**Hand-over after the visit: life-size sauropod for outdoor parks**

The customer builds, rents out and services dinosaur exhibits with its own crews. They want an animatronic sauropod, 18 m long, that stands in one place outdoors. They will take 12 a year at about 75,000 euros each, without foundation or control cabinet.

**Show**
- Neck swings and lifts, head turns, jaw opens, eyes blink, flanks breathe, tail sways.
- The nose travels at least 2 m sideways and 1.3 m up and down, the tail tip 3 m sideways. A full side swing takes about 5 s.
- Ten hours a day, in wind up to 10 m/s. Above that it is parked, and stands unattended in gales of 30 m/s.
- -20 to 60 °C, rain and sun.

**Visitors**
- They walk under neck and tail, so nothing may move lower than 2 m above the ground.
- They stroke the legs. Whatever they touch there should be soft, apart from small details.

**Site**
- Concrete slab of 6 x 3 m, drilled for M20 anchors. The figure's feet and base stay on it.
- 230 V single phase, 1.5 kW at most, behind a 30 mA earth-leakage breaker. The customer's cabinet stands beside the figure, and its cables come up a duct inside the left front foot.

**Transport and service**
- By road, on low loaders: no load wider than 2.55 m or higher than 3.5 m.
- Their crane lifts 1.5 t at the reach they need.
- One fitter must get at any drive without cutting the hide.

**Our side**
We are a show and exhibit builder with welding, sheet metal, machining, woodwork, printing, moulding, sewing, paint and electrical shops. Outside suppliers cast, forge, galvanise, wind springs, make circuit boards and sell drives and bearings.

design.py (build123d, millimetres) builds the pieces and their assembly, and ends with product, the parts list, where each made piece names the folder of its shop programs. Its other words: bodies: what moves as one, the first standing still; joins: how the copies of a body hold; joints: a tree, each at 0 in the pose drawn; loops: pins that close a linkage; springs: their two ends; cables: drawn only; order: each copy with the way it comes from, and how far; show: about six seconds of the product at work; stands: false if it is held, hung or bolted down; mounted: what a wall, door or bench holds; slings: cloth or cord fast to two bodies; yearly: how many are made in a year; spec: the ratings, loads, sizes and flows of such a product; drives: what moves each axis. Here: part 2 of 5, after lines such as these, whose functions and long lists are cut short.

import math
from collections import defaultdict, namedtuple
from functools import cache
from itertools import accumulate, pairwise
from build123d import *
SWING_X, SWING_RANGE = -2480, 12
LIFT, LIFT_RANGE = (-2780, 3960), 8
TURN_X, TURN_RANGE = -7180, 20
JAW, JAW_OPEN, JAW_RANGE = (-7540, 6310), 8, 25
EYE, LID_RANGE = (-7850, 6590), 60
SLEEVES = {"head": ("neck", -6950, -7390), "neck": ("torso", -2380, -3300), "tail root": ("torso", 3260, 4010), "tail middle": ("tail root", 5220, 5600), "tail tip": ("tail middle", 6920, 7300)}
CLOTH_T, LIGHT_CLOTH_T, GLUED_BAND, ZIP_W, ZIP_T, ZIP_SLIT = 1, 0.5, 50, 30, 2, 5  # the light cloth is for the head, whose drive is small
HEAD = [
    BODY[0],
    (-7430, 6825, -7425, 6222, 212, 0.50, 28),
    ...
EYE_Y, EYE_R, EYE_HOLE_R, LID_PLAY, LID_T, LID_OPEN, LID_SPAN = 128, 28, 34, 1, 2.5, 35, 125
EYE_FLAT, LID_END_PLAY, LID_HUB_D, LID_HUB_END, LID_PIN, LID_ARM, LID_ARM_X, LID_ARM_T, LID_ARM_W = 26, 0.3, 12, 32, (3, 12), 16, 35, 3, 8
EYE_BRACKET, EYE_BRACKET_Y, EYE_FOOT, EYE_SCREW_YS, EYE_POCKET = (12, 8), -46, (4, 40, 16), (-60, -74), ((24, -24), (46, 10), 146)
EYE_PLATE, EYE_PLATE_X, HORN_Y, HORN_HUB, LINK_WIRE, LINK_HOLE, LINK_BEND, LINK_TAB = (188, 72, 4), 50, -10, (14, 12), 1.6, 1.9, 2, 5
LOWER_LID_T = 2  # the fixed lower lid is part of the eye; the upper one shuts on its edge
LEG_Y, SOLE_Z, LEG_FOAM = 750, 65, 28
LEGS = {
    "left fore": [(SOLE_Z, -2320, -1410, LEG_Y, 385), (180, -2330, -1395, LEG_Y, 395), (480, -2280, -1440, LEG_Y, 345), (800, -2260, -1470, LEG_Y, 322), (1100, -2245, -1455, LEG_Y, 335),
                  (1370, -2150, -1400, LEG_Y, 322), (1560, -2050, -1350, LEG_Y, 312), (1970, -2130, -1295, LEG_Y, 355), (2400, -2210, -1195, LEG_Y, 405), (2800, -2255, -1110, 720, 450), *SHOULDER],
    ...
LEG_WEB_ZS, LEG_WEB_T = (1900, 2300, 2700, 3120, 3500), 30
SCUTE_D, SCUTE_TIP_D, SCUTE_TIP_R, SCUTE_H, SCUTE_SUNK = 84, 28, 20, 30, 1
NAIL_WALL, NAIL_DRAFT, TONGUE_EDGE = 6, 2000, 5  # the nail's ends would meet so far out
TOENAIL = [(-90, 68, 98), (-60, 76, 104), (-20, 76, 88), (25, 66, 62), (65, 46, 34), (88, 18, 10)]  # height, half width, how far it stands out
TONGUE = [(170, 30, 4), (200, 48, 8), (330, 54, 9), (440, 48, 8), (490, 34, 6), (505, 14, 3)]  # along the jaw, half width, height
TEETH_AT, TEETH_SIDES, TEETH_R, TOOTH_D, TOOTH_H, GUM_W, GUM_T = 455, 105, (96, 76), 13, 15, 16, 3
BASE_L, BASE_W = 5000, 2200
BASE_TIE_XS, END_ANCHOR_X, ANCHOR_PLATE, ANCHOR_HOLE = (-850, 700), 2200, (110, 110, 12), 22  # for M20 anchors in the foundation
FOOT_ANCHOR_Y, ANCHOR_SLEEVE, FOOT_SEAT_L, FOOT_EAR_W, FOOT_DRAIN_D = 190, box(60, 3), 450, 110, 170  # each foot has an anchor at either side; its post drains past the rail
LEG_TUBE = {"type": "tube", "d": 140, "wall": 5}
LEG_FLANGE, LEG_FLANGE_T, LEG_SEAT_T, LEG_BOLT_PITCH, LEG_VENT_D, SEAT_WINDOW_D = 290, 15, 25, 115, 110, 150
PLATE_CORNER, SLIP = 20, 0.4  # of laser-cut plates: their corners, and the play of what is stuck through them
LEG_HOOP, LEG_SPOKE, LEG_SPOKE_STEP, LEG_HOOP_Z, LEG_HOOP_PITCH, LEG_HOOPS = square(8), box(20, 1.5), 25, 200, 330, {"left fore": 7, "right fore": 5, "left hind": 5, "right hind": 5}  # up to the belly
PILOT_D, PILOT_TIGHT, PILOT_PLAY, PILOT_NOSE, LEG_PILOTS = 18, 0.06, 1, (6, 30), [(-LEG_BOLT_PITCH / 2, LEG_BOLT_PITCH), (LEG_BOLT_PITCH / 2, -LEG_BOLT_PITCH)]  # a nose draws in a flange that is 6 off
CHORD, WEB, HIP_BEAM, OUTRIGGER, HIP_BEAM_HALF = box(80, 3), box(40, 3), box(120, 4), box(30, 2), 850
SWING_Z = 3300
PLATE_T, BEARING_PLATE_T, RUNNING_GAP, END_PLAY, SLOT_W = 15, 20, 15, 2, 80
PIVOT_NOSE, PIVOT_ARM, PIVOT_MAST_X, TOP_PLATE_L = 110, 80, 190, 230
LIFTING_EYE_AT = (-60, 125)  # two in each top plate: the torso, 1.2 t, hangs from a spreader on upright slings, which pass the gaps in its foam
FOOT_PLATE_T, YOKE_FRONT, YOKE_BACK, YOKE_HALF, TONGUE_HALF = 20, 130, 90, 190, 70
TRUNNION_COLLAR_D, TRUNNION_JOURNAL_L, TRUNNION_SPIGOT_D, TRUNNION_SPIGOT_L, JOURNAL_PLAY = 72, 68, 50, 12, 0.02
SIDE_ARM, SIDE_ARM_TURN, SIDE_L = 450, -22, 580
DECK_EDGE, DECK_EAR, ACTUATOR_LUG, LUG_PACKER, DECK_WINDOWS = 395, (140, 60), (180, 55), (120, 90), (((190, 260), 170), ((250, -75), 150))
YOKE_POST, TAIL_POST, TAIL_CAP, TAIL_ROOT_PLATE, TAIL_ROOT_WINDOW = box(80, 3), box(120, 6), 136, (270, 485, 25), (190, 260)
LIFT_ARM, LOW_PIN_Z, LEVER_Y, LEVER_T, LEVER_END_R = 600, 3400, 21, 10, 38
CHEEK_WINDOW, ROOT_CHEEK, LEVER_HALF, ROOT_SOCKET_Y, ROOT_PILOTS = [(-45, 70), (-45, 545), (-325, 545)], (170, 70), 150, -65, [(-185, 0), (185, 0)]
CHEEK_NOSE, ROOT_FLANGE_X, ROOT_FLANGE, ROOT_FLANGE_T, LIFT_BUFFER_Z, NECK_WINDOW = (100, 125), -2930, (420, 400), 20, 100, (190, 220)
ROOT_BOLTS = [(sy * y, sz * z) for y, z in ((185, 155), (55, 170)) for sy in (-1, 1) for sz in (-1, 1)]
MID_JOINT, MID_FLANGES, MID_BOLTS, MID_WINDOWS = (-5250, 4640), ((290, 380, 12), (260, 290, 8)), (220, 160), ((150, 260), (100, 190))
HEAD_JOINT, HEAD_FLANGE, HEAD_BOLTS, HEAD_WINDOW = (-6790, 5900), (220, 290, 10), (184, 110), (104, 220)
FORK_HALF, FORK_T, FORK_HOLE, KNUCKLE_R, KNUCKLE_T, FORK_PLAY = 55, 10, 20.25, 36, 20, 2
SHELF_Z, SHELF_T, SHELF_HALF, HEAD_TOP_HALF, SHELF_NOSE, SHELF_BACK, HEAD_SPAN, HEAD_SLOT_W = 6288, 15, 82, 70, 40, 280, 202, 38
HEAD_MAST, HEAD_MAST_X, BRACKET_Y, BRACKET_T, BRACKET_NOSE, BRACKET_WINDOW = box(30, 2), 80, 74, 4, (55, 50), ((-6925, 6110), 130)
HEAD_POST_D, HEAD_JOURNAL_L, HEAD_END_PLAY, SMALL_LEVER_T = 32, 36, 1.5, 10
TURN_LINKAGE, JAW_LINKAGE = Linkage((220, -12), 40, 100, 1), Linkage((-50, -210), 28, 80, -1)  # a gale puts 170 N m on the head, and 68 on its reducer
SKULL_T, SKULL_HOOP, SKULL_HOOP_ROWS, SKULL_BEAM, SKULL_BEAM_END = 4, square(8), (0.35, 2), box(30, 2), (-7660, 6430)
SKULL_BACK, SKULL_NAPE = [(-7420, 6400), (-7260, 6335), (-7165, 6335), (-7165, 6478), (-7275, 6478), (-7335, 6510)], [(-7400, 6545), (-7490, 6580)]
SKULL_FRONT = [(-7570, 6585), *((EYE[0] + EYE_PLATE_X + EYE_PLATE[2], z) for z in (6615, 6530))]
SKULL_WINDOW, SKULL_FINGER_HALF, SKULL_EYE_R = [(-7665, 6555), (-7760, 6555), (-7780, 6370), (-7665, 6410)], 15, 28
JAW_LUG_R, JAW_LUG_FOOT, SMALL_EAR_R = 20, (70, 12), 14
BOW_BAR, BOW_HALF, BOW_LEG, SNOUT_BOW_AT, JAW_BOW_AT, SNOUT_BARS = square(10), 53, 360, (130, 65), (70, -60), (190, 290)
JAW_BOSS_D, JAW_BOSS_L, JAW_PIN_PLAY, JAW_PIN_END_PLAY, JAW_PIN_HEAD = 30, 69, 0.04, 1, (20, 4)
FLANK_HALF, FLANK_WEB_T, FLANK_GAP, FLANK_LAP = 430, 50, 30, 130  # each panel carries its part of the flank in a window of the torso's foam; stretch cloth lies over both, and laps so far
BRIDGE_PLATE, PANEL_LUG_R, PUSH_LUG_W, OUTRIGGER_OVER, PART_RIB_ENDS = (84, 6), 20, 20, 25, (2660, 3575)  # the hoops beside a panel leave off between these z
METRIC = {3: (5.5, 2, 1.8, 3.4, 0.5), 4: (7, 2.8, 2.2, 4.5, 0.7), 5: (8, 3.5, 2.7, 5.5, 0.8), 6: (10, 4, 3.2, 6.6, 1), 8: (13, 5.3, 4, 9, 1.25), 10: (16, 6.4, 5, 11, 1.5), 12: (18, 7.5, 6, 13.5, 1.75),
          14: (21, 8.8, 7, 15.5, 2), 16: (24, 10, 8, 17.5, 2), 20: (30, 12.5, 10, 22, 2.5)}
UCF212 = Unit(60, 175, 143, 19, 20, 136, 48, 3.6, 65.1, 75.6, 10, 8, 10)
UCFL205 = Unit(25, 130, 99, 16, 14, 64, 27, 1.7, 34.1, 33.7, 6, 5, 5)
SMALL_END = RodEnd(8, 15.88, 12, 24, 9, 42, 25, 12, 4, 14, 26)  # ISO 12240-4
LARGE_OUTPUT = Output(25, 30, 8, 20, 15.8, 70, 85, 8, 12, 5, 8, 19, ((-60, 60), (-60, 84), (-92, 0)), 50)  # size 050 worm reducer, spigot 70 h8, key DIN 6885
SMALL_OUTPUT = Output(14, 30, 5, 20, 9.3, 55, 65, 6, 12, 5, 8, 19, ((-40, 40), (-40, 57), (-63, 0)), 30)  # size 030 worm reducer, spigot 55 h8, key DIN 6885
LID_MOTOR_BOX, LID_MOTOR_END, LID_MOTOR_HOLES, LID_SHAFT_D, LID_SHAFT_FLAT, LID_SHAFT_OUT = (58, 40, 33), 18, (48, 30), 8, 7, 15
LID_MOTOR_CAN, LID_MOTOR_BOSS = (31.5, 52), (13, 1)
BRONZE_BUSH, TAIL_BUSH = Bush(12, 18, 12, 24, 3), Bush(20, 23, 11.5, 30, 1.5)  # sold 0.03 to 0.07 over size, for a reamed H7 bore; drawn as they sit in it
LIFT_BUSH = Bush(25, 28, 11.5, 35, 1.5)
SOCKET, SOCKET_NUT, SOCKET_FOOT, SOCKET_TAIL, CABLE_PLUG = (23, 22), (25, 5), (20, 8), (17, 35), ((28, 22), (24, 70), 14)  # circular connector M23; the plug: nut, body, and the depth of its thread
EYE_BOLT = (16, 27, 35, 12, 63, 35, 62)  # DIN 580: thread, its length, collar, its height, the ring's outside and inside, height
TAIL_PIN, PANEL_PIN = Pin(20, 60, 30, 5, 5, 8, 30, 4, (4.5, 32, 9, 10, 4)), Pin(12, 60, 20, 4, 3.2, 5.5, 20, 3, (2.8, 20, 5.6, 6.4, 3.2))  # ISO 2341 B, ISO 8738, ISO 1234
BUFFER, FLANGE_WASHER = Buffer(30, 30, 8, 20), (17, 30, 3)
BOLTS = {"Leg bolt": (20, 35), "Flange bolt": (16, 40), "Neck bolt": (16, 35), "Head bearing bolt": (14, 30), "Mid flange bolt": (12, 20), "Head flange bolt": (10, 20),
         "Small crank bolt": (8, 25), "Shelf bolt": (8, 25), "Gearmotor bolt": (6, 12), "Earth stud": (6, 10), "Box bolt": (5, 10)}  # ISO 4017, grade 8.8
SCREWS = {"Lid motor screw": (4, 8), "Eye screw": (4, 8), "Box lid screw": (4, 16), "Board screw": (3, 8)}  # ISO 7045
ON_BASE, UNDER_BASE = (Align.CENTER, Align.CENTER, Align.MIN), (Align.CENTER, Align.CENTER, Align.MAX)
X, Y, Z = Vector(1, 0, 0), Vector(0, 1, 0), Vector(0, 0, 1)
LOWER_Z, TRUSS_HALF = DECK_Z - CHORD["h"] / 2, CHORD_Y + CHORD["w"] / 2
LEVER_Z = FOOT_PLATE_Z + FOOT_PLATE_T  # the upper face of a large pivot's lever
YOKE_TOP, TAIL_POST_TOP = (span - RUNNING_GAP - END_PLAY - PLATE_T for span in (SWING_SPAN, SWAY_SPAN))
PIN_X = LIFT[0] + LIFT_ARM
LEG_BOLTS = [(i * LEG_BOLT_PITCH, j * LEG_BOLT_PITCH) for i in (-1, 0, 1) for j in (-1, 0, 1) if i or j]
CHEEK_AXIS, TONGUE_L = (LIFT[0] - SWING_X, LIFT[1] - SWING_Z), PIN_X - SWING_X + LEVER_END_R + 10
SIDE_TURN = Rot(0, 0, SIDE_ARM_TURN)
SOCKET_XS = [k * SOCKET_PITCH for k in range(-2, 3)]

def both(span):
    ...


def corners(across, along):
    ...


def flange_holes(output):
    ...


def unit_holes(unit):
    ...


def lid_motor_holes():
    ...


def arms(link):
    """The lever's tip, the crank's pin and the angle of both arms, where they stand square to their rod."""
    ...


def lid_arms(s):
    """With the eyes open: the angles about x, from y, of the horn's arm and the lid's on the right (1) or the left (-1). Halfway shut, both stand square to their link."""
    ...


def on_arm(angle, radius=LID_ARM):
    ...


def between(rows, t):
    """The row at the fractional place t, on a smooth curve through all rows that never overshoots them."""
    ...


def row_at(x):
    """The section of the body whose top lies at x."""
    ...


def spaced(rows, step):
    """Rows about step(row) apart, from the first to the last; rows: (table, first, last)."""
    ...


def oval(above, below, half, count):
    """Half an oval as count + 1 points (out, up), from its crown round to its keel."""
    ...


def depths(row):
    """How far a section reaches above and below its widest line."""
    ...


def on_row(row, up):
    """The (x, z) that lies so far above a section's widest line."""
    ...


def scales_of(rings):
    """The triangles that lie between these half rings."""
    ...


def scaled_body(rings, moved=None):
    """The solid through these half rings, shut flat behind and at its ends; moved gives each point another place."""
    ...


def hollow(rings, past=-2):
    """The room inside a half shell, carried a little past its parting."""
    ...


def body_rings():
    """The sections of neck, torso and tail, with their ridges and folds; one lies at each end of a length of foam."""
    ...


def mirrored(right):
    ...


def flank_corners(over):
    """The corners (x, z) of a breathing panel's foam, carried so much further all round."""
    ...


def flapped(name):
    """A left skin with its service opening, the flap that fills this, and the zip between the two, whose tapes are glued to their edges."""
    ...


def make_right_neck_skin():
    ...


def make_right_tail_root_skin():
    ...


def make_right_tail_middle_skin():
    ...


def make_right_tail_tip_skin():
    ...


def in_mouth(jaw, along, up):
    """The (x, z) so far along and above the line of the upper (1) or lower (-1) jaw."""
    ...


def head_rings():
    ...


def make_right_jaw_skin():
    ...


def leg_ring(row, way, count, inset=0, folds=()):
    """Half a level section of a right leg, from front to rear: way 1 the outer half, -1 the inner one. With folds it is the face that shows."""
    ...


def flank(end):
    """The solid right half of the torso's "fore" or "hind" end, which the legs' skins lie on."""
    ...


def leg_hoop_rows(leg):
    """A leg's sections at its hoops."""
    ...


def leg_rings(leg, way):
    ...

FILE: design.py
def leg_skin(leg, way):
    """Half of a leg as if it stood on the right, cut to lie on the flank."""
    rows, end, hooped = LEGS[leg], leg.split()[1], leg_hoop_rows(leg)
    free = [row for row in spaced((rows, 0, len(rows) - 3), lambda row: 170) if min(abs(row[0] - hoop[0]) for hoop in hooped) > 60]
    inner = [leg_ring(row, way, 12, LEG_FOAM) for row in sorted(hooped + free, key=lambda row: row[0])]
    inner[0] = [(x, y, z - 1) for x, y, z in inner[0]]
    room = hollow(inner, -12 * way)
    for z in (z for z in LEG_WEB_ZS if way > 0 and z > hooped[-1][0] + LEG_HOOP_PITCH):  # above the leg's hoops, webs of foam carry the wind and a visitor's hand to the post and the flank
        edge = LEG_Y + LEG_TUBE["d"] / 2
        room -= scaled_body([[(x, edge + out, z + s * (LEG_WEB_T / 2 + out / 100)) for out, s in ((0, -1), (700, -1), (700, 1), (0, 1))] for x in both(BASE_L)])
    outside, cuts = scaled_body(leg_rings(leg, way)), (room, flank(end))
    with BuildPart() as skin:
        add(outside, clean=False)
        for cut in cuts:
            add(cut, mode=Mode.SUBTRACT, clean=False)
    return skin.part


def make_left_torso_skin():
    return flapped("belly")[0]


def make_left_neck_skin():
    return mirrored(make_right_neck_skin())


def make_left_tail_root_skin():
    return mirrored(make_right_tail_root_skin())


def make_left_tail_middle_skin():
    return mirrored(make_right_tail_middle_skin())


def make_left_tail_tip_skin():
    return mirrored(make_right_tail_tip_skin())


def make_left_head_skin():
    return flapped("head")[0]


def make_left_jaw_skin():
    return mirrored(make_right_jaw_skin())


def make_left_fore_outer_skin():
    return mirrored(leg_skin("left fore", 1))


def make_left_fore_inner_skin():
    return flapped("ankle")[0]


def make_right_fore_outer_skin():
    return leg_skin("right fore", 1)


def make_right_fore_inner_skin():
    return leg_skin("right fore", -1)


def make_left_hind_outer_skin():
    return mirrored(leg_skin("left hind", 1))


def make_left_hind_inner_skin():
    return mirrored(leg_skin("left hind", -1))


def make_right_hind_outer_skin():
    return leg_skin("right hind", 1)


def make_right_hind_inner_skin():
    return leg_skin("right hind", -1)


def coated(rings, thickness):
    """The solid through these rings, with a layer of even thickness on it; each point moves in its ring's plane."""
    normals, moved = defaultdict(Vector), {}
    for scale in scales_of(rings):
        a, b, c = map(Vector, scale)
        normal = (b - a).cross(c - a).normalized()
        for point in scale:
            normals[point] += normal * math.copysign(1, normal.Y)
    for r in rings:
        along = (Vector(r[0]) - Vector(r[-1])).normalized()
        for k, point in enumerate(r):
            normal = normals[point].normalized()
            way = along * normal.dot(along) + Y * (normal.Y if 0 < k < len(r) - 1 else 0)
            moved[point] = tuple(Vector(point) + way * (thickness / way.dot(normal)))
    return scaled_body(rings, moved)


def rings_under(low, high):
    """The sections of head and body that lie under a cloth between two x, and a little beyond."""
    return [r for r in (*head_rings()[::-1], *body_rings()[1:]) if max(r[0][0], r[-1][0]) > low - 120 and min(r[0][0], r[-1][0]) < high + 120]


def cloth_on(low, high, thickness, lift=0):
    """What covers the right side between two corners (x, z), so far above the foam."""
    rings = rings_under(low[0], high[0])
    under, over = coated(rings, lift), coated(rings, lift + thickness)
    shape = Pos(low[0], 0, low[1]) * Box(high[0] - low[0], BASE_W, high[1] - low[1], align=Align.MIN)
    with BuildPart() as cloth:
        add(over, clean=False)
        add(shape, mode=Mode.INTERSECT, clean=False)
        add(under, mode=Mode.SUBTRACT, clean=False)
    return cloth.part


def cloth_corners(part):
    return flank_corners(FLANK_GAP + FLANK_LAP) if part == "flank" else list(zip(sorted(SLEEVES[part][1:]), (0, 2 * HEAD[0][1])))


def cloth_t(part):
    return LIGHT_CLOTH_T if part == "head" else CLOTH_T


@cache
def stretch_cloth(part):
    return cloth_on(*cloth_corners(part), cloth_t(part))


def sleeve_zip(part):
    """Sewn across the lower half of a sleeve, beside its glued band: opened, it lets the sleeve be rolled back from the joint. The slit under it is not drawn."""
    _, start, end = SLEEVES[part]
    x = start + math.copysign(GLUED_BAND + ZIP_W / 2, end - start)
    middle = min((on_row(r, 0) for r in map(row_at, range(round(x), round(x) + 500, 10))), key=lambda point: abs(point[0] - x))[1]
    half = cloth_on((x - ZIP_W / 2, 0), (x + ZIP_W / 2, round(middle, -1)), ZIP_T, cloth_t(part))
    with BuildPart() as band:
        add([half, mirrored(half)], clean=False)
    return band.part


def make_stretch_cloth_at_right_head():
    return stretch_cloth("head")


def make_stretch_cloth_at_left_head():
    return mirrored(stretch_cloth("head"))


def make_stretch_cloth_at_right_neck():
    return stretch_cloth("neck")


def make_stretch_cloth_at_left_neck():
    return mirrored(stretch_cloth("neck"))


def make_stretch_cloth_at_right_flank():
    return stretch_cloth("flank")


def make_stretch_cloth_at_left_flank():
    return mirrored(stretch_cloth("flank"))


def make_stretch_cloth_at_right_tail_root():
    return stretch_cloth("tail root")


def make_stretch_cloth_at_left_tail_root():
    return mirrored(stretch_cloth("tail root"))


def make_stretch_cloth_at_right_tail_middle():
    return stretch_cloth("tail middle")


def make_stretch_cloth_at_left_tail_middle():
    return mirrored(stretch_cloth("tail middle"))


def make_stretch_cloth_at_right_tail_tip():
    return stretch_cloth("tail tip")


def make_stretch_cloth_at_left_tail_tip():
    return mirrored(stretch_cloth("tail tip"))


def make_head_sleeve_zip():
    return sleeve_zip("head")


def make_neck_sleeve_zip():
    return sleeve_zip("neck")


def make_tail_root_sleeve_zip():
    return sleeve_zip("tail root")


def make_tail_middle_sleeve_zip():
    return sleeve_zip("tail middle")


def make_tail_tip_sleeve_zip():
    return sleeve_zip("tail tip")


def cushion(rows, sunk=0):
    """The sections of a low body on the XZ plane, from rows of (x, half width, height); its ends lean in, for draft."""
    return [[(x * (1 - (out - sunk) / NAIL_DRAFT), out - sunk, up) for out, up in oval(half, half, high + sunk, 10)] for x, half, high in rows]


def make_toenail():
    """A shell, open toward the foot."""
    ends = ((TOENAIL[0][0] + NAIL_WALL, *TOENAIL[0][1:]), (TOENAIL[-1][0] - 2 * NAIL_WALL, 1.5 * TOENAIL[-1][1], 2 * TOENAIL[-1][2]))
    room = scaled_body(cushion([(x, half - NAIL_WALL, high - NAIL_WALL) for x, half, high in (ends[0], *TOENAIL[1:-1], ends[1])], 1))
    outside = scaled_body(cushion(TOENAIL))
    with BuildPart() as nail:
        add(outside, clean=False)
        add(room, mode=Mode.SUBTRACT, clean=False)
    return nail.part


def make_tongue():
    body = scaled_body([[(x, 0, half + 1), *((x, out + TONGUE_EDGE, up) for out, up in oval(half, half, high, 10)), (x, 0, -half - 1)] for x, half, high in TONGUE])
    with BuildPart() as tongue:
        add(body, clean=False)
    return tongue.part


def make_scute():
    with BuildPart() as scute:
        Cone(SCUTE_D / 2, SCUTE_TIP_D / 2, SCUTE_H, align=ON_BASE)
        fillet(scute.faces().sort_by(Axis.Z)[-1].edges(), SCUTE_TIP_R)
    return scute.part


def teeth(radius):
    """A horseshoe of gum, its front toward +x, with peg teeth."""
    front = [(radius * math.cos(a), radius * math.sin(a)) for a in (math.radians(15 * k) for k in range(-6, 7))]
    sides = [(-TEETH_SIDES * k / 5, side * radius) for k in range(1, 5) for side in (-1, 1)]
    with BuildPart() as row:
        with BuildSketch():
            SlotCenterToCenter(4 * TEETH_SIDES, 2 * radius + GUM_W)
            SlotCenterToCenter(4 * TEETH_SIDES, 2 * radius - GUM_W, mode=Mode.SUBTRACT)
            with Locations((2 * TEETH_SIDES, 0)):
                Rectangle(2 * TEETH_SIDES, 4 * radius, mode=Mode.INTERSECT)
        extrude(amount=GUM_T)
        with Locations(*[(2 * TEETH_SIDES + x, y, GUM_T) for x, y in front + sides]):
            Cone(TOOTH_D / 2, TOOTH_D / 6, TOOTH_H - GUM_T, align=ON_BASE)
    return row.part


def make_upper_teeth():
    return teeth(TEETH_R[0])


def make_lower_teeth():
    return teeth(TEETH_R[1])


def eye():
    """The right eye, which looks along y: a ball in its lower lid, which is the half that the upper lid leaves bare when it is shut, on a bracket that reaches back to the eye plate."""
    (wide, high), (thick, long, tall) = EYE_BRACKET, EYE_FOOT
    with BuildPart() as part:
        Sphere(EYE_R, rotation=(0, 90, 0))
        split(bisect_by=Plane.XY.rotated((LID_OPEN - LID_RANGE, 0, 0)), keep=Keep.BOTTOM)
        Sphere(EYE_R - LOWER_LID_T, rotation=(0, 90, 0))
        Cylinder(LID_HUB_D / 2 - 1, 2 * EYE_FLAT, rotation=(0, 90, 0))
        Box(2 * EYE_FLAT, 3 * EYE_R, 3 * EYE_R, mode=Mode.INTERSECT)
        block((both(wide / 2), (EYE_BRACKET_Y, 0), (0, high)))
        block(((-wide / 2, EYE_PLATE_X), (EYE_BRACKET_Y - wide / 2, EYE_BRACKET_Y + wide / 2), (0, high)))
        block(((EYE_PLATE_X - thick, EYE_PLATE_X), (EYE_BRACKET_Y + wide / 2 - long, EYE_BRACKET_Y + wide / 2), ((high - tall) / 2, (high + tall) / 2)))
        with Locations(*[(EYE_PLATE_X, y, high / 2) for y in EYE_SCREW_YS]):
            Cylinder(clear(SCREWS["Eye screw"][0]) / 2, 2 * thick, rotation=(0, 90, 0), mode=Mode.SUBTRACT)
        with Locations(*[(x, 0, 0) for x in both(LID_HUB_END)]):
            Cylinder(LID_PIN[0] / 2 + 0.05, 2 * LID_PIN[1], rotation=(0, 90, 0), mode=Mode.SUBTRACT)
    return part.part


def make_right_eye():
    return eye()


def make_left_eye():
    return mirrored(eye())


def wire_arms(angles):
    """Arms on the plane of the links, each with a hole for its wire."""
    with BuildSketch(Plane.YZ.offset(LID_ARM_X)) as sketch:
        for angle in angles:
            SlotCenterPoint(on_arm(angle, LID_ARM / 2), on_arm(angle), LID_ARM_W)
        holes([on_arm(angle) for angle in angles], LINK_HOLE)
    return extrude(sketch.sketch, LID_ARM_T / 2, both=True)


def eyelid(angle):
    """The open lid of a right eye, which lies at the origin: a shell between two hubs, with an arm at this angle behind."""
    inside, flat, arm = EYE_R + LID_PLAY, EYE_FLAT + LID_END_PLAY, wire_arms([angle])
    with BuildPart() as room:
        Sphere(inside, rotation=(0, 90, 0))
        Box(2 * flat, 3 * inside, 3 * inside, mode=Mode.INTERSECT)
    with BuildPart() as lid:
        with BuildSketch(Plane.XY.rotated((LID_OPEN, 0, 0))):
            Circle(inside + LID_T)
            Rectangle(4 * inside, 2 * inside, align=(Align.CENTER, Align.MIN), mode=Mode.INTERSECT)
        revolve(axis=Axis.X, revolution_arc=LID_SPAN)
        with BuildSketch(Plane.YZ.offset(-LID_HUB_END)):
            Circle(LID_HUB_D / 2)
        extrude(amount=LID_HUB_END + LID_ARM_X + LID_ARM_T / 2)
        add(arm)
        add(room.part, mode=Mode.SUBTRACT)
        Cylinder(LID_PIN[0] / 2 + 0.1, 4 * inside, rotation=(0, 90, 0), mode=Mode.SUBTRACT)
    return lid.part


def make_right_eyelid():
    return eyelid(lid_arms(1)[1])


def make_left_eyelid():
    return mirrored(eyelid(180 - lid_arms(-1)[1]))


def make_lid_horn():
    """On the motor's shaft, in the frame of the eyes' middle line; its flat lies toward z."""
    arm, back = wire_arms([lid_arms(s)[0] for s in (-1, 1)]), LID_ARM_X + LID_ARM_T / 2 + HORN_HUB[1]
    with BuildPart() as horn:
        add(arm)
        with BuildSketch(Plane.YZ.offset(back)):
            Circle(HORN_HUB[0] / 2)
        extrude(amount=-HORN_HUB[1] - LID_ARM_T)
        with BuildSketch(Plane.YZ.offset(back)):  # fits the flatted 8 mm shaft
            Circle(LID_SHAFT_D / 2 + 0.1)
            with Locations((0, LID_SHAFT_FLAT - LID_SHAFT_D / 2 + 0.1)):
                Rectangle(LID_SHAFT_D, LID_SHAFT_D, align=(Align.CENTER, Align.MIN), mode=Mode.SUBTRACT)
        extrude(amount=EYE_PLATE_X + EYE_PLATE[2] - LID_SHAFT_OUT - back, mode=Mode.SUBTRACT)
    return horn.part


# ======== Bars and tubes ========
def profile(section):
    """A section of stock, w along x and h along y."""
    kind, wall = section["type"], section.get("wall", 0)
    with BuildSketch() as sketch:
        if kind == "tube":
            Circle(section["d"] / 2)
            Circle(section["d"] / 2 - wall, mode=Mode.SUBTRACT)
        elif kind == "round":
            Circle(section["d"] / 2)
        elif kind == "box":
            RectangleRounded(section["w"], section["h"], section["r"])
            RectangleRounded(section["w"] - 2 * wall, section["h"] - 2 * wall, section["r"] - wall, mode=Mode.SUBTRACT)
        elif kind == "channel":
            Rectangle(section["w"], section["h"], align=(Align.CENTER, Align.MIN))
            with Locations((0, wall)):
                Rectangle(section["w"] - 2 * wall, section["h"], align=(Align.CENTER, Align.MIN), mode=Mode.SUBTRACT)
        else:
            Rectangle(section["w"], section["h"])
    return sketch.sketch


def sawn(bar):
    """A length along x from 0, with its ends bevelled."""
    stock, over = profile(bar.section), 200
    with BuildPart() as part:
        extrude(Plane.YZ.offset(-over) * stock, bar.length + 2 * over)
        for x, bevel, keep in ((0, bar.start, Keep.TOP), (bar.length, bar.end, Keep.BOTTOM)):
            split(bisect_by=Plane((x, 0, 0), z_dir=(1, 0, -math.tan(math.radians(bevel)))), keep=keep)
    return part.part


def bent(bar):
    """A bar that starts at the origin along x, and is bent in the XY plane."""
    stock, here, heading = profile(bar.section), Vector(), X
    with BuildPart() as part:
        with BuildLine() as path:
            for feed, angle, radius in bar.steps:
                if feed:
                    here = Line(here, here + heading * feed) @ 1
                if angle:
                    here, heading = JernArc(here, heading, radius, angle) @ 1, heading.rotate(Axis.Z, angle)
        sweep(Plane.YZ * stock, path.line)
    return part.part


def holes(places, d):
    """Round holes in the sketch at hand."""
    with Locations(*places):
        Circle(d / 2, mode=Mode.SUBTRACT)


def clear(thread):
    return METRIC[thread][3]


def make_outrigger():
    tube = sawn(BARS["Outrigger"])
    with BuildPart() as outrigger:
        add(tube)
        with Locations(*[(x, 0, 0) for x in (OUTRIGGER_OVER, BARS["Outrigger"].length - OUTRIGGER_OVER)]):
            Cylinder(PANEL_PIN.d / 2 + 0.1, 2 * OUTRIGGER["w"], rotation=(90, 0, 0), mode=Mode.SUBTRACT)
    return outrigger.part


def rod_bore(end):
    """How deep a push rod is tapped, and drilled."""
    tapped = end.length - end.rod_from + 3 * METRIC[end.d][4]
    return tapped, tapped + 3 * METRIC[end.d][4]


def push_rod(name):
    """Round bar along x, tapped at both ends for its rod ends."""
    end, length = RODS[name]
    with BuildPart() as rod:
        with BuildSketch(Plane.YZ):
            Circle(end.rod_d / 2)
        extrude(amount=length)
        with Locations(Plane.YZ.offset(length), -Plane.YZ):
            for d, depth in zip((end.d, end.d - METRIC[end.d][4]), rod_bore(end)):
                Cylinder(d / 2, depth, align=UNDER_BASE, mode=Mode.SUBTRACT)
    return rod.part


def make_base_end():
    return sawn(BARS["Base end"])


def make_base_rail():
    return sawn(BARS["Base rail"])


def make_base_tie():
    return sawn(BARS["Base tie"])


def make_anchor_sleeve():
    return sawn(BARS["Anchor sleeve"])


def make_leg_post():
    return sawn(BARS["Leg post"])


def make_leg_spoke_500():
    return sawn(BARS["Leg spoke 500"])


def make_leg_spoke_525():
    return sawn(BARS["Leg spoke 525"])


def make_leg_spoke_550():
    return sawn(BARS["Leg spoke 550"])


def make_leg_spoke_575():
    return sawn(BARS["Leg spoke 575"])


def make_leg_spoke_600():
    return sawn(BARS["Leg spoke 600"])


def make_leg_spoke_625():
    return sawn(BARS["Leg spoke 625"])


def make_leg_spoke_650():
    return sawn(BARS["Leg spoke 650"])


def make_leg_spoke_675():
    return sawn(BARS["Leg spoke 675"])


def make_leg_spoke_700():
    return sawn(BARS["Leg spoke 700"])


def make_leg_spoke_725():
    return sawn(BARS["Leg spoke 725"])


def make_leg_spoke_750():
    return sawn(BARS["Leg spoke 750"])


def make_leg_spoke_775():
    return sawn(BARS["Leg spoke 775"])


def make_leg_spoke_825():
    return sawn(BARS["Leg spoke 825"])


def make_leg_spoke_850():
    return sawn(BARS["Leg spoke 850"])


def make_leg_spoke_875():
    return sawn(BARS["Leg spoke 875"])


def make_leg_spoke_925():
    return sawn(BARS["Leg spoke 925"])


def make_leg_spoke_950():
    return sawn(BARS["Leg spoke 950"])


def make_leg_spoke_1125():
    return sawn(BARS["Leg spoke 1125"])


def make_leg_spoke_1175():
    return sawn(BARS["Leg spoke 1175"])


def make_leg_spoke_1375():
    return sawn(BARS["Leg spoke 1375"])


def make_shin_tube():
    return sawn(BARS["Shin tube"])


def make_elbow_tube():
    return sawn(BARS["Elbow tube"])


def make_shoulder_tube():
    return sawn(BARS["Shoulder tube"])


def make_hip_beam():
    return sawn(BARS["Hip beam"])


def make_lower_chord():
    return sawn(BARS["Lower chord"])


def make_tower_post():
    return sawn(BARS["Tower post"])


def make_upper_chord():
    return sawn(BARS["Upper chord"])


def make_torso_post():
    return sawn(BARS["Torso post"])


def make_hip_post():
    return sawn(BARS["Hip post"])


def make_torso_side_brace():
    return sawn(BARS["Torso side brace"])


def make_rump_brace():
    return sawn(BARS["Rump brace"])


def make_raker():
    return sawn(BARS["Raker"])


def make_hip_brace():
    return sawn(BARS["Hip brace"])


def make_tower_arm():
    return sawn(BARS["Tower arm"])


def make_torso_plan_brace():
    return sawn(BARS["Torso plan brace"])


def make_torso_tie():
    return sawn(BARS["Torso tie"])


def make_rump_post():
    return sawn(BARS["Rump post"])


def make_tower_brace():
    return sawn(BARS["Tower brace"])


def make_hoop_strut_150():
    return sawn(BARS["Hoop strut 150"])


def make_hoop_strut_200():
    return sawn(BARS["Hoop strut 200"])


def make_hoop_strut_250():
    return sawn(BARS["Hoop strut 250"])


def make_hoop_strut_300():
    return sawn(BARS["Hoop strut 300"])


def make_hoop_strut_350():
    return sawn(BARS["Hoop strut 350"])


def make_hoop_strut_400():
    return sawn(BARS["Hoop strut 400"])


def make_hoop_strut_450():
    return sawn(BARS["Hoop strut 450"])


def make_hoop_strut_500():
    return sawn(BARS["Hoop strut 500"])


def make_hoop_strut_550():
    return sawn(BARS["Hoop strut 550"])


def make_hoop_strut_600():
    return sawn(BARS["Hoop strut 600"])


def make_hoop_strut_650():
    return sawn(BARS["Hoop strut 650"])


def make_hoop_strut_700():
    return sawn(BARS["Hoop strut 700"])


def make_hoop_strut_750():
    return sawn(BARS["Hoop strut 750"])


def make_belly_strut_6():
    return sawn(BARS["Belly strut 6"])


def make_belly_strut_7():
    return sawn(BARS["Belly strut 7"])


def make_yoke_post():
    return sawn(BARS["Yoke post"])


def make_tail_post():
    return sawn(BARS["Tail post"])


def make_tail_root_chord():
    return sawn(BARS["Tail root chord"])


def make_tail_root_side_brace():
    return sawn(BARS["Tail root side brace"])


def make_tail_root_plan_brace():
    return sawn(BARS["Tail root plan brace"])


def make_tail_root_tie():
    return sawn(BARS["Tail root tie"])


def make_tail_root_ridge_mast_1():
    return sawn(BARS["Tail root ridge mast 1"])


def make_tail_root_ridge_mast_2():
    return sawn(BARS["Tail root ridge mast 2"])


def make_tail_root_keel_mast_1():
    return sawn(BARS["Tail root keel mast 1"])


def make_tail_root_keel_mast_2():
    return sawn(BARS["Tail root keel mast 2"])


def make_panel_rail():
    return sawn(BARS["Panel rail"])


def make_torso_ridge_mast_1():
    return sawn(BARS["Torso ridge mast 1"])


def make_torso_ridge_mast_2():
    return sawn(BARS["Torso ridge mast 2"])


def make_torso_ridge_mast_3():
    return sawn(BARS["Torso ridge mast 3"])


def make_torso_ridge_mast_4():
    return sawn(BARS["Torso ridge mast 4"])


def make_torso_ridge_mast_5():
    return sawn(BARS["Torso ridge mast 5"])


def make_torso_ridge_mast_6():
    return sawn(BARS["Torso ridge mast 6"])


def make_torso_ridge_mast_7():
    return sawn(BARS["Torso ridge mast 7"])


def make_torso_keel_mast_1():
    return sawn(BARS["Torso keel mast 1"])


def make_torso_keel_mast_2():
    return sawn(BARS["Torso keel mast 2"])


def make_torso_keel_mast_3():
    return sawn(BARS["Torso keel mast 3"])


def make_torso_keel_mast_4():
    return sawn(BARS["Torso keel mast 4"])


def make_torso_keel_mast_5():
    return sawn(BARS["Torso keel mast 5"])


def make_torso_keel_mast_6():
    return sawn(BARS["Torso keel mast 6"])


def make_torso_keel_mast_7():
    return sawn(BARS["Torso keel mast 7"])


def make_tail_middle_chord():
    return sawn(BARS["Tail middle chord"])


def make_tail_middle_side_brace():
    return sawn(BARS["Tail middle side brace"])


def make_tail_middle_plan_brace():
    return sawn(BARS["Tail middle plan brace"])


def make_tail_middle_tie():
    return sawn(BARS["Tail middle tie"])


def make_tail_middle_ridge_mast_1():
    return sawn(BARS["Tail middle ridge mast 1"])


def make_tail_middle_ridge_mast_2():
    return sawn(BARS["Tail middle ridge mast 2"])


def make_tail_middle_keel_mast_1():
    return sawn(BARS["Tail middle keel mast 1"])


def make_tail_middle_keel_mast_2():
    return sawn(BARS["Tail middle keel mast 2"])


def make_middle_tie_rod():
    return sawn(BARS["Middle tie rod"])


def make_tail_tip_ridge_mast_1():
    return sawn(BARS["Tail tip ridge mast 1"])


def make_tail_tip_ridge_mast_2():
    return sawn(BARS["Tail tip ridge mast 2"])


def make_tail_tip_keel_mast_1():
    return sawn(BARS["Tail tip keel mast 1"])


def make_tail_tip_keel_mast_2():
    return sawn(BARS["Tail tip keel mast 2"])


def make_last_tie_rod():
    return sawn(BARS["Last tie rod"])


def make_lower_neck_chord():
    return sawn(BARS["Lower neck chord"])


def make_lower_neck_side_brace():
    return sawn(BARS["Lower neck side brace"])


def make_lower_neck_plan_brace():
    return sawn(BARS["Lower neck plan brace"])


def make_lower_neck_tie():
    return sawn(BARS["Lower neck tie"])


def make_lower_neck_ridge_mast_1():
    return sawn(BARS["Lower neck ridge mast 1"])


def make_lower_neck_ridge_mast_2():
    return sawn(BARS["Lower neck ridge mast 2"])


def make_lower_neck_keel_mast_1():
    return sawn(BARS["Lower neck keel mast 1"])


def make_lower_neck_keel_mast_2():
    return sawn(BARS["Lower neck keel mast 2"])


def make_upper_neck_chord():
    return sawn(BARS["Upper neck chord"])


def make_upper_neck_side_brace():
    return sawn(BARS["Upper neck side brace"])


def make_upper_neck_plan_brace():
    return sawn(BARS["Upper neck plan brace"])


def make_upper_neck_tie():
    return sawn(BARS["Upper neck tie"])


def make_upper_neck_ridge_mast_1():
    return sawn(BARS["Upper neck ridge mast 1"])


def make_upper_neck_ridge_mast_2():
    return sawn(BARS["Upper neck ridge mast 2"])


def make_upper_neck_keel_mast_1():
    return sawn(BARS["Upper neck keel mast 1"])


def make_upper_neck_keel_mast_2():
    return sawn(BARS["Upper neck keel mast 2"])


def make_head_mast():
    return sawn(BARS["Head mast"])


def make_skull_beam():
    return sawn(BARS["Skull beam"])


def make_snout_bar():
    return sawn(BARS["Snout bar"])


def make_left_fore_hoop_1():
    return bent(BENT["Left fore hoop 1"])


def make_left_fore_hoop_2():
    return bent(BENT["Left fore hoop 2"])


def make_left_fore_hoop_3():
    return bent(BENT["Left fore hoop 3"])


def make_left_fore_hoop_4():
    return bent(BENT["Left fore hoop 4"])


def make_left_fore_hoop_5():
    return bent(BENT["Left fore hoop 5"])


def make_left_fore_hoop_6():
    return bent(BENT["Left fore hoop 6"])


def make_left_fore_hoop_7():
    return bent(BENT["Left fore hoop 7"])


def make_right_fore_hoop_1():
    return bent(BENT["Right fore hoop 1"])


def make_right_fore_hoop_2():
    return bent(BENT["Right fore hoop 2"])


def make_right_fore_hoop_3():
    return bent(BENT["Right fore hoop 3"])


def make_right_fore_hoop_4():
    return bent(BENT["Right fore hoop 4"])


def make_right_fore_hoop_5():
    return bent(BENT["Right fore hoop 5"])


def make_left_hind_hoop_1():
    return bent(BENT["Left hind hoop 1"])


def make_left_hind_hoop_2():
    return bent(BENT["Left hind hoop 2"])


def make_left_hind_hoop_3():
    return bent(BENT["Left hind hoop 3"])


def make_left_hind_hoop_4():
    return bent(BENT["Left hind hoop 4"])


def make_left_hind_hoop_5():
    return bent(BENT["Left hind hoop 5"])


def make_right_hind_hoop_1():
    return bent(BENT["Right hind hoop 1"])


def make_right_hind_hoop_2():
    return bent(BENT["Right hind hoop 2"])


def make_right_hind_hoop_3():
    return bent(BENT["Right hind hoop 3"])


def make_right_hind_hoop_4():
    return bent(BENT["Right hind hoop 4"])


def make_right_hind_hoop_5():
    return bent(BENT["Right hind hoop 5"])


def make_tail_root_ridge():
    return bent(BENT["Tail root ridge"])


def make_tail_root_keel():
    return bent(BENT["Tail root keel"])


def make_tail_root_rib_1():
    return bent(BENT["Tail root rib 1"])


def make_tail_root_rib_2():
    return bent(BENT["Tail root rib 2"])


def make_tail_root_rib_3():
    return bent(BENT["Tail root rib 3"])


def make_tail_root_rib_4():
    return bent(BENT["Tail root rib 4"])


def make_tail_root_rib_5():
    return bent(BENT["Tail root rib 5"])


def make_tail_root_rib_6():
    return bent(BENT["Tail root rib 6"])


def make_panel_rib():
    return bent(BENT["Panel rib"])


def make_torso_front_ridge():
    return bent(BENT["Torso front ridge"])


def make_torso_rear_ridge():
    return bent(BENT["Torso rear ridge"])


def make_torso_front_keel():
    return bent(BENT["Torso front keel"])


def make_torso_rear_keel():
    return bent(BENT["Torso rear keel"])


def make_torso_rib_1():
    return bent(BENT["Torso rib 1"])


def make_torso_rib_2():
    return bent(BENT["Torso rib 2"])


def make_torso_rib_3():
    return bent(BENT["Torso rib 3"])


def make_torso_rib_4():
    return bent(BENT["Torso rib 4"])


def make_torso_rib_5():
    return bent(BENT["Torso rib 5"])


def make_torso_back_rib_6():
    return bent(BENT["Torso back rib 6"])


def make_torso_belly_rib_6():
    return bent(BENT["Torso belly rib 6"])


def make_torso_back_rib_7():
    return bent(BENT["Torso back rib 7"])


def make_torso_belly_rib_7():
    return bent(BENT["Torso belly rib 7"])


def make_torso_rib_8():
    return bent(BENT["Torso rib 8"])


def make_torso_rib_9():
    return bent(BENT["Torso rib 9"])


def make_torso_rib_10():
    return bent(BENT["Torso rib 10"])


def make_torso_rib_11():
    return bent(BENT["Torso rib 11"])


def make_torso_rib_12():
    return bent(BENT["Torso rib 12"])


def make_torso_rib_13():
    return bent(BENT["Torso rib 13"])


def make_torso_rib_14():
    return bent(BENT["Torso rib 14"])


def make_torso_rib_15():
    return bent(BENT["Torso rib 15"])


def make_tail_middle_ridge():
    return bent(BENT["Tail middle ridge"])


def make_tail_middle_keel():
    return bent(BENT["Tail middle keel"])


def make_tail_middle_rib_1():
    return bent(BENT["Tail middle rib 1"])


def make_tail_middle_rib_2():
    return bent(BENT["Tail middle rib 2"])


def make_tail_middle_rib_3():
    return bent(BENT["Tail middle rib 3"])


def make_tail_middle_rib_4():
    return bent(BENT["Tail middle rib 4"])


def make_tail_middle_rib_5():
    return bent(BENT["Tail middle rib 5"])


def make_tail_middle_rib_6():
    return bent(BENT["Tail middle rib 6"])

def make_tail_tip_spine():
    return bent(BENT["Tail tip spine"])


def make_tail_tip_ridge():
    return bent(BENT["Tail tip ridge"])


def make_tail_tip_keel():
    return bent(BENT["Tail tip keel"])


def make_tail_tip_rib_1():
    return bent(BENT["Tail tip rib 1"])


def make_tail_tip_rib_2():
    return bent(BENT["Tail tip rib 2"])


def make_tail_tip_rib_3():
    return bent(BENT["Tail tip rib 3"])


def make_tail_tip_rib_4():
    return bent(BENT["Tail tip rib 4"])


def make_tail_tip_rib_5():
    return bent(BENT["Tail tip rib 5"])


def make_tail_tip_rib_6():
    return bent(BENT["Tail tip rib 6"])


def make_tail_tip_rib_7():
    return bent(BENT["Tail tip rib 7"])


def make_tail_tip_rib_8():
    return bent(BENT["Tail tip rib 8"])


def make_tail_tip_rib_9():
    return bent(BENT["Tail tip rib 9"])


def make_lower_neck_ridge():
    return bent(BENT["Lower neck ridge"])


def make_lower_neck_keel():
    return bent(BENT["Lower neck keel"])


def make_lower_neck_rib_1():
    return bent(BENT["Lower neck rib 1"])


def make_lower_neck_rib_2():
    return bent(BENT["Lower neck rib 2"])


def make_lower_neck_rib_3():
    return bent(BENT["Lower neck rib 3"])


def make_lower_neck_rib_4():
    return bent(BENT["Lower neck rib 4"])


def make_lower_neck_rib_5():
    return bent(BENT["Lower neck rib 5"])


def make_lower_neck_rib_6():
    return bent(BENT["Lower neck rib 6"])


def make_lower_neck_rib_7():
    return bent(BENT["Lower neck rib 7"])


def make_lower_neck_rib_8():
    return bent(BENT["Lower neck rib 8"])


def make_upper_neck_ridge():
    return bent(BENT["Upper neck ridge"])


def make_upper_neck_keel():
    return bent(BENT["Upper neck keel"])


def make_upper_neck_rib_1():
    return bent(BENT["Upper neck rib 1"])


def make_upper_neck_rib_2():
    return bent(BENT["Upper neck rib 2"])


def make_upper_neck_rib_3():
    return bent(BENT["Upper neck rib 3"])


def make_upper_neck_rib_4():
    return bent(BENT["Upper neck rib 4"])


def make_upper_neck_rib_5():
    return bent(BENT["Upper neck rib 5"])


def make_upper_neck_rib_6():
    return bent(BENT["Upper neck rib 6"])


def make_upper_neck_rib_7():
    return bent(BENT["Upper neck rib 7"])


def make_upper_neck_rib_8():
    return bent(BENT["Upper neck rib 8"])


def make_upper_neck_rib_9():
    return bent(BENT["Upper neck rib 9"])


def make_mouth_bow():
    return bent(BENT["Mouth bow"])


def make_nape_hoop():
    return bent(BENT["Nape hoop"])


def make_skull_hoop():
    return bent(BENT["Skull hoop"])


def make_right_lid_link():
    return bent(BENT["Right lid link"])


def make_left_lid_link():
    return bent(BENT["Left lid link"])


def make_breathing_push_rod():
    return push_rod("Breathing push rod")


def make_jaw_push_rod():
    return push_rod("Jaw push rod")


def make_head_turn_push_rod():
    return push_rod("Head turn push rod")


# ======== Plates ========
def bolted_plate(size, places, d, window=None, pilots=(), pilot_d=0):
    """A plate of (width, height, thickness) with holes of one size, and others for pilot pins; the window in its middle is a diameter, or (width, height)."""
    with BuildPart() as plate:
        with BuildSketch():
            RectangleRounded(size[0], size[1], min(PLATE_CORNER, size[1] / 10))
            for points, hole in ((places, d), (pilots, pilot_d)):
                if points:
                    holes(points, hole)
            if isinstance(window, tuple):
                RectangleRounded(*window, 2 * PLATE_CORNER, mode=Mode.SUBTRACT)
            elif window:
                holes([(0, 0)], window)
        extrude(amount=size[2])
    return plate.part


def make_anchor_plate():
    return bolted_plate(ANCHOR_PLATE, [(0, 0)], ANCHOR_HOLE)


def make_foot_seat():
    side = [(FOOT_EAR_W / 2, -FOOT_SEAT_L / 2), (LEG_FLANGE / 2, -LEG_FLANGE / 2), (LEG_FLANGE / 2, LEG_FLANGE / 2), (FOOT_EAR_W / 2, FOOT_SEAT_L / 2)]
    with BuildPart() as seat:
        with BuildSketch():
            Polygon(*side, *[(-x, -y) for x, y in side], align=None)
            holes(LEG_BOLTS, BOLTS["Leg bolt"][0])
            holes([(0, -FOOT_ANCHOR_Y), (0, FOOT_ANCHOR_Y)], ANCHOR_HOLE)
            holes(LEG_PILOTS, PILOT_D)
            holes([(0, 0)], FOOT_DRAIN_D)
        extrude(amount=LEG_SEAT_T)
    return seat.part


def make_hip_seat():
    return bolted_plate((LEG_FLANGE, LEG_FLANGE, LEG_SEAT_T), LEG_BOLTS, BOLTS["Leg bolt"][0], SEAT_WINDOW_D, LEG_PILOTS, PILOT_D)


def make_leg_flange():
    return bolted_plate((LEG_FLANGE, LEG_FLANGE, LEG_FLANGE_T), LEG_BOLTS, clear(BOLTS["Leg bolt"][0]), LEG_VENT_D, LEG_PILOTS, PILOT_D + PILOT_PLAY)


def bearing_slot(unit, width, thread):
    """A slot from -x for the shaft to slide into, and the tapped holes of its bearing unit."""
    Rectangle(2 * unit.side, width, align=(Align.MAX, Align.CENTER), mode=Mode.SUBTRACT)
    holes([(0, 0)], width)
    holes(unit_holes(unit), thread)


def motor_seat(place, output):
    """The holes for a worm reducer's spigot and bolts."""
    with Locations(place):
        holes([(0, 0)], output.spigot + SLIP)
        holes(flange_holes(output), clear(output.screw))


def pivot_outline(length):
    half = [(-PIVOT_NOSE, PIVOT_NOSE), (PIVOT_ARM, TRUSS_HALF), (length, TRUSS_HALF)]
    Polygon(*[(x, -y) for x, y in half], *half[::-1], align=None)
    bearing_slot(UCF212, SLOT_W, BOLTS["Flange bolt"][0])


def make_deck_plate():
    """It ends short of its actuator, and has an ear for that one's lug."""
    with BuildPart() as plate:
        with BuildSketch():
            pivot_outline(2 * SIDE_ARM)
            with Locations(SIDE_TURN):
                with Locations((DECK_EDGE, SIDE_L + DECK_EAR[1])):
                    Rectangle(DECK_EAR[0], SIDE_L / 2, align=Align.MAX)
                    Rectangle(2 * SIDE_L, 4 * SIDE_L, align=(Align.MIN, Align.CENTER), mode=Mode.SUBTRACT)
                for middle, d in DECK_WINDOWS:
                    holes([middle], d)
        extrude(amount=BEARING_PLATE_T)
    return plate.part


def make_top_plate():
    with BuildPart() as plate:
        with BuildSketch():
            pivot_outline(TOP_PLATE_L)
            holes([(LIFTING_EYE_AT[0], y) for y in both(LIFTING_EYE_AT[1])], EYE_BOLT[0])
        extrude(amount=BEARING_PLATE_T)
    return plate.part


def make_foot_plate():
    """The floor of a large pivot, with the arm that its actuator works."""
    tip, near, far = (tuple((SIDE_TURN * Pos(SIDE_ARM, aside)).position)[:2] for aside in (0, *both(KNUCKLE_R)))
    with BuildPart() as plate:
        with BuildSketch():
            with Locations(((YOKE_BACK - YOKE_FRONT) / 2, 0)):
                Rectangle(YOKE_BACK + YOKE_FRONT, 2 * YOKE_HALF)
            Rectangle(TONGUE_L, 2 * TONGUE_HALF, align=(Align.MIN, Align.CENTER))
            Polygon((YOKE_BACK, -YOKE_HALF), near, far, (TONGUE_L, -TONGUE_HALF), (YOKE_BACK, -TONGUE_HALF), align=None)
            with Locations(tip):
                Circle(KNUCKLE_R)
            holes([tip], TAIL_BUSH.outside)
            holes([(0, 0)], TRUNNION_SPIGOT_D + SLIP)
        extrude(amount=FOOT_PLATE_T)
    return plate.part


def make_lug_packer():
    return bolted_plate((*LUG_PACKER, RUNNING_GAP), [], 0)


def make_actuator_lug():
    return tapered_arm(-ACTUATOR_LUG[0], ACTUATOR_LUG[1], 0, KNUCKLE_R, TAIL_BUSH.outside, KNUCKLE_T)


def make_yoke_cheek():
    nose = [(CHEEK_AXIS[0] - CHEEK_NOSE[0], CHEEK_AXIS[1] + side * CHEEK_NOSE[1]) for side in (1, -1)]
    with BuildPart() as cheek:
        with BuildSketch():
            Polygon((YOKE_POST["w"] / 2, LEVER_Z), (YOKE_POST["w"] / 2, YOKE_TOP), (-YOKE_FRONT, YOKE_TOP), *nose, (-YOKE_FRONT, LEVER_Z), align=None)
            with BuildSketch(mode=Mode.SUBTRACT) as window:
                Polygon(*CHEEK_WINDOW, align=None)
                fillet(window.vertices(), PLATE_CORNER)
            with Locations(CHEEK_AXIS):
                bearing_slot(UCF212, SLOT_W, BOLTS["Flange bolt"][0])
        extrude(amount=BEARING_PLATE_T)
    return cheek.part


def make_yoke_head_plate():
    with BuildPart() as plate:
        with BuildSketch():
            with Locations(((YOKE_POST["w"] - YOKE_FRONT) / 2, 0)):
                Rectangle(YOKE_POST["w"] + YOKE_FRONT, 2 * YOKE_HALF)
            holes([(0, 0)], TRUNNION_SPIGOT_D + SLIP)
        extrude(amount=PLATE_T)
    return plate.part


def make_yoke_rib():
    """It stiffens the tongue, and takes the actuator's lower pin."""
    pin, high = (PIN_X - SWING_X, LOW_PIN_Z - SWING_Z - LEVER_Z), LOW_PIN_Z - SWING_Z - LEVER_Z + LEVER_END_R
    with BuildPart() as rib:
        with BuildSketch():
            Polygon((PLATE_CORNER - YOKE_FRONT, 0), (pin[0] + LEVER_END_R, 0), (pin[0] + LEVER_END_R, pin[1]), (pin[0], high), (0, high), (PLATE_CORNER - YOKE_FRONT, PLATE_CORNER), align=None)
            with Locations(pin):
                Circle(LEVER_END_R)
            holes([pin], LIFT_BUSH.outside)
        extrude(amount=LEVER_T)
    return rib.part


def tapered_arm(root_x, half, tip, radius, hole, thickness):
    """A plate that runs from a straight foot at root_x to a round end about tip."""
    lean = math.atan2(half, abs(tip - root_x)) - math.asin(radius / math.hypot(half, tip - root_x))
    touch = (tip + math.copysign(radius * math.sin(lean), tip - root_x), radius * math.cos(lean))
    with BuildPart() as arm:
        with BuildSketch():
            with BuildLine():
                Polyline(touch, (root_x, half), (root_x, -half), (touch[0], -touch[1]))
                ThreePointArc((touch[0], -touch[1]), (tip + math.copysign(radius, tip - root_x), 0), touch)
            make_face()
            holes([(tip, 0)], hole)
        extrude(amount=thickness, dir=Z)
    return arm.part


def make_root_cheek():
    return tapered_arm(ROOT_FLANGE_X - LIFT[0], ROOT_CHEEK[0], 0, ROOT_CHEEK[1], TRUNNION_SPIGOT_D + SLIP, PLATE_T)


def make_lift_lever():
    return tapered_arm(ROOT_FLANGE_X - LIFT[0], LEVER_HALF, LIFT_ARM, LEVER_END_R, LIFT_BUSH.outside, LEVER_T)


def make_root_flange():
    with BuildPart() as flange:
        with BuildSketch():
            RectangleRounded(*ROOT_FLANGE, PLATE_CORNER)
            holes(ROOT_BOLTS, BOLTS["Neck bolt"][0])
            holes([(ROOT_SOCKET_Y, z) for z in SOCKET_XS[1:-1]], SOCKET_FOOT[0])
            holes(ROOT_PILOTS, PILOT_D)
            holes(corners(2 * YOKE_HALF - BEARING_PLATE_T, 2 * LIFT_BUFFER_Z), BUFFER.stud)
        extrude(amount=ROOT_FLANGE_T)
    return flange.part


def make_neck_flange():
    return bolted_plate((*ROOT_FLANGE, PLATE_T), ROOT_BOLTS, clear(BOLTS["Neck bolt"][0]), NECK_WINDOW, ROOT_PILOTS, PILOT_D + PILOT_PLAY)


def make_tapped_mid_flange():
    return bolted_plate(MID_FLANGES[0], corners(*MID_BOLTS), BOLTS["Mid flange bolt"][0], MID_WINDOWS[0])


def make_mid_flange():
    return bolted_plate(MID_FLANGES[1], corners(*MID_BOLTS), clear(BOLTS["Mid flange bolt"][0]), MID_WINDOWS[1])


def make_tapped_head_flange():
    return bolted_plate(HEAD_FLANGE, corners(*HEAD_BOLTS), BOLTS["Head flange bolt"][0], HEAD_WINDOW)


def make_head_flange():
    return bolted_plate(HEAD_FLANGE, corners(*HEAD_BOLTS), clear(BOLTS["Head flange bolt"][0]), HEAD_WINDOW)


def make_bracket_cheek():
    x, half = HEAD_JOINT[0] - 2 * HEAD_FLANGE[2], HEAD_FLANGE[1] / 2 - 10
    with BuildPart() as cheek:
        with BuildSketch():
            with Locations((-TURN_X, -SHELF_Z)):
                Polygon((x, HEAD_JOINT[1] - half), (x, HEAD_JOINT[1] + half), (TURN_X + SHELF_BACK, SHELF_Z), (TURN_X + BRACKET_NOSE[0], SHELF_Z),
                        (TURN_X + BRACKET_NOSE[0], SHELF_Z - BRACKET_NOSE[1]), align=None)
                holes(BRACKET_WINDOW[:1], BRACKET_WINDOW[1])
        extrude(amount=BRACKET_T)
    return cheek.part


def head_plate(back, half, crank=None):
    with BuildPart() as plate:
        with BuildSketch():
            with Locations(((back - SHELF_NOSE) / 2, 0)):
                RectangleRounded(back + SHELF_NOSE, 2 * half, 5)
            bearing_slot(UCFL205, HEAD_SLOT_W, BOLTS["Head bearing bolt"][0])
            if crank:
                motor_seat(crank, LARGE_OUTPUT)
        extrude(amount=SHELF_T)
    return plate.part


def make_head_shelf():
    return head_plate(SHELF_BACK, SHELF_HALF, TURN_LINKAGE.crank)


def make_head_top_plate():
    return head_plate(HEAD_MAST_X + HEAD_MAST["w"] / 2 + 8, HEAD_TOP_HALF)


def make_head_lever():
    hub = HEAD_POST_D / 2 + SMALL_LEVER_T + 2
    with BuildPart() as lever:
        with BuildSketch():
            Circle(hub)
            Polygon((0, -hub), (TURN_LINKAGE.lever, -SMALL_EAR_R), (TURN_LINKAGE.lever, SMALL_EAR_R), (0, hub), align=None)
            with Locations((TURN_LINKAGE.lever, 0)):
                Circle(SMALL_EAR_R)
            holes([(0, 0)], HEAD_POST_D + SLIP)
            holes([(TURN_LINKAGE.lever, 0)], SMALL_END.d)
        extrude(amount=SMALL_LEVER_T)
    return lever.part


def skull_crown(place):
    """Where a hoop at this place among the head's rows lies on the skull plate, and its way up."""
    row = between(HEAD, place)
    return Vector(on_row(row, depths(row)[0] - row[6] - SKULL_HOOP["w"])), (Vector(row[:2]) - Vector(row[2:4])).normalized()


def make_skull_plate():
    """In the middle of the head: it bears the jaw's boss and motor, the eye plate, the snout and two hoops. Its origin is the jaw's axis."""
    sole = SNOUT_BOW_AT[1] + BOW_BAR["h"] / 2
    fingers = [[tuple(crown + up.rotate(Axis.Z, 90) * aside)[:2] for aside in both(SKULL_FINGER_HALF)] for crown, up in map(skull_crown, SKULL_HOOP_ROWS)]
    snout = [in_mouth(1, SNOUT_BARS[1] + 15, sole), in_mouth(1, SNOUT_BARS[0] - 40, sole)]
    boss = [(JAW[0] + side * SKULL_EYE_R, JAW[1]) for side in (-1, 1)]
    with BuildPart() as plate:
        with BuildSketch():
            with Locations((-JAW[0], -JAW[1])):
                Polygon(*SKULL_BACK, *fingers[0], *SKULL_NAPE, *fingers[1], *SKULL_FRONT, *snout, *boss, align=None)
                Polygon(*SKULL_WINDOW, align=None, mode=Mode.SUBTRACT)
            Circle(SKULL_EYE_R)
            holes([(0, 0)], JAW_BOSS_D + SLIP)
            motor_seat((JAW_LINKAGE.crank[0], -JAW_LINKAGE.crank[1]), SMALL_OUTPUT)
        extrude(amount=SKULL_T)
    return plate.part


def eye_screws(s):
    """As (y, z) from the eyes' middle line."""
    return [(s * (EYE_Y + y), EYE_BRACKET[1] / 2) for y in EYE_SCREW_YS]


def make_eye_plate():
    """Across the skull plate's front edge, for both eyes and their motor; it is drawn as (y, z) from the eyes' middle line."""
    with BuildPart() as plate:
        with BuildSketch():
            with Locations((0, LID_MOTOR_END - LID_MOTOR_BOX[0] / 2)):
                RectangleRounded(*EYE_PLATE[:2], 8)
            holes([(HORN_Y, 0)], LID_MOTOR_BOSS[0] + 1)
            holes([(HORN_Y + y, z) for z, y in lid_motor_holes()], clear(SCREWS["Lid motor screw"][0]))
            holes(eye_screws(-1) + eye_screws(1), SCREWS["Eye screw"][0])
        extrude(amount=EYE_PLATE[2])
    return plate.part


def jaw_lug(ear=None):
    """From the jaw's pin, at the origin, to a leg of its bow."""
    (along, up), (length, half) = JAW_BOW_AT, JAW_LUG_FOOT
    outline = [(-JAW_LUG_R / 2, -JAW_LUG_R * 0.8), (along, up - half), (along + length, up - half), (along + length, up + half), (JAW_LUG_R / 2, JAW_LUG_R * 0.8)]
    with BuildPart() as lug:
        with BuildSketch():
            Circle(JAW_LUG_R)
            with Locations((-JAW[0], -JAW[1])):
                Polygon(*[in_mouth(-1, *p) for p in outline[::-1]], align=None)
            if ear:
                SlotCenterPoint((ear[0] / 2, ear[1] / 2), ear, 2 * SMALL_EAR_R)
                holes([ear], SMALL_END.d)
            holes([(0, 0)], BRONZE_BUSH.bore)
        extrude(amount=SMALL_LEVER_T)
    return lug.part


def make_jaw_lug():
    return jaw_lug()


def make_jaw_lever():
    tip = arms(JAW_LINKAGE)[0]
    return jaw_lug((tip.X, -tip.Y))


def make_tail_post_cap():
    return bolted_plate((TAIL_CAP, TAIL_CAP, PLATE_T), [(0, 0)], TRUNNION_SPIGOT_D + SLIP)


def make_tail_root_plate():
    """It lies against the tail's post and stands on the foot plate, and is welded to both."""
    return bolted_plate(TAIL_ROOT_PLATE, [], 0, TAIL_ROOT_WINDOW)
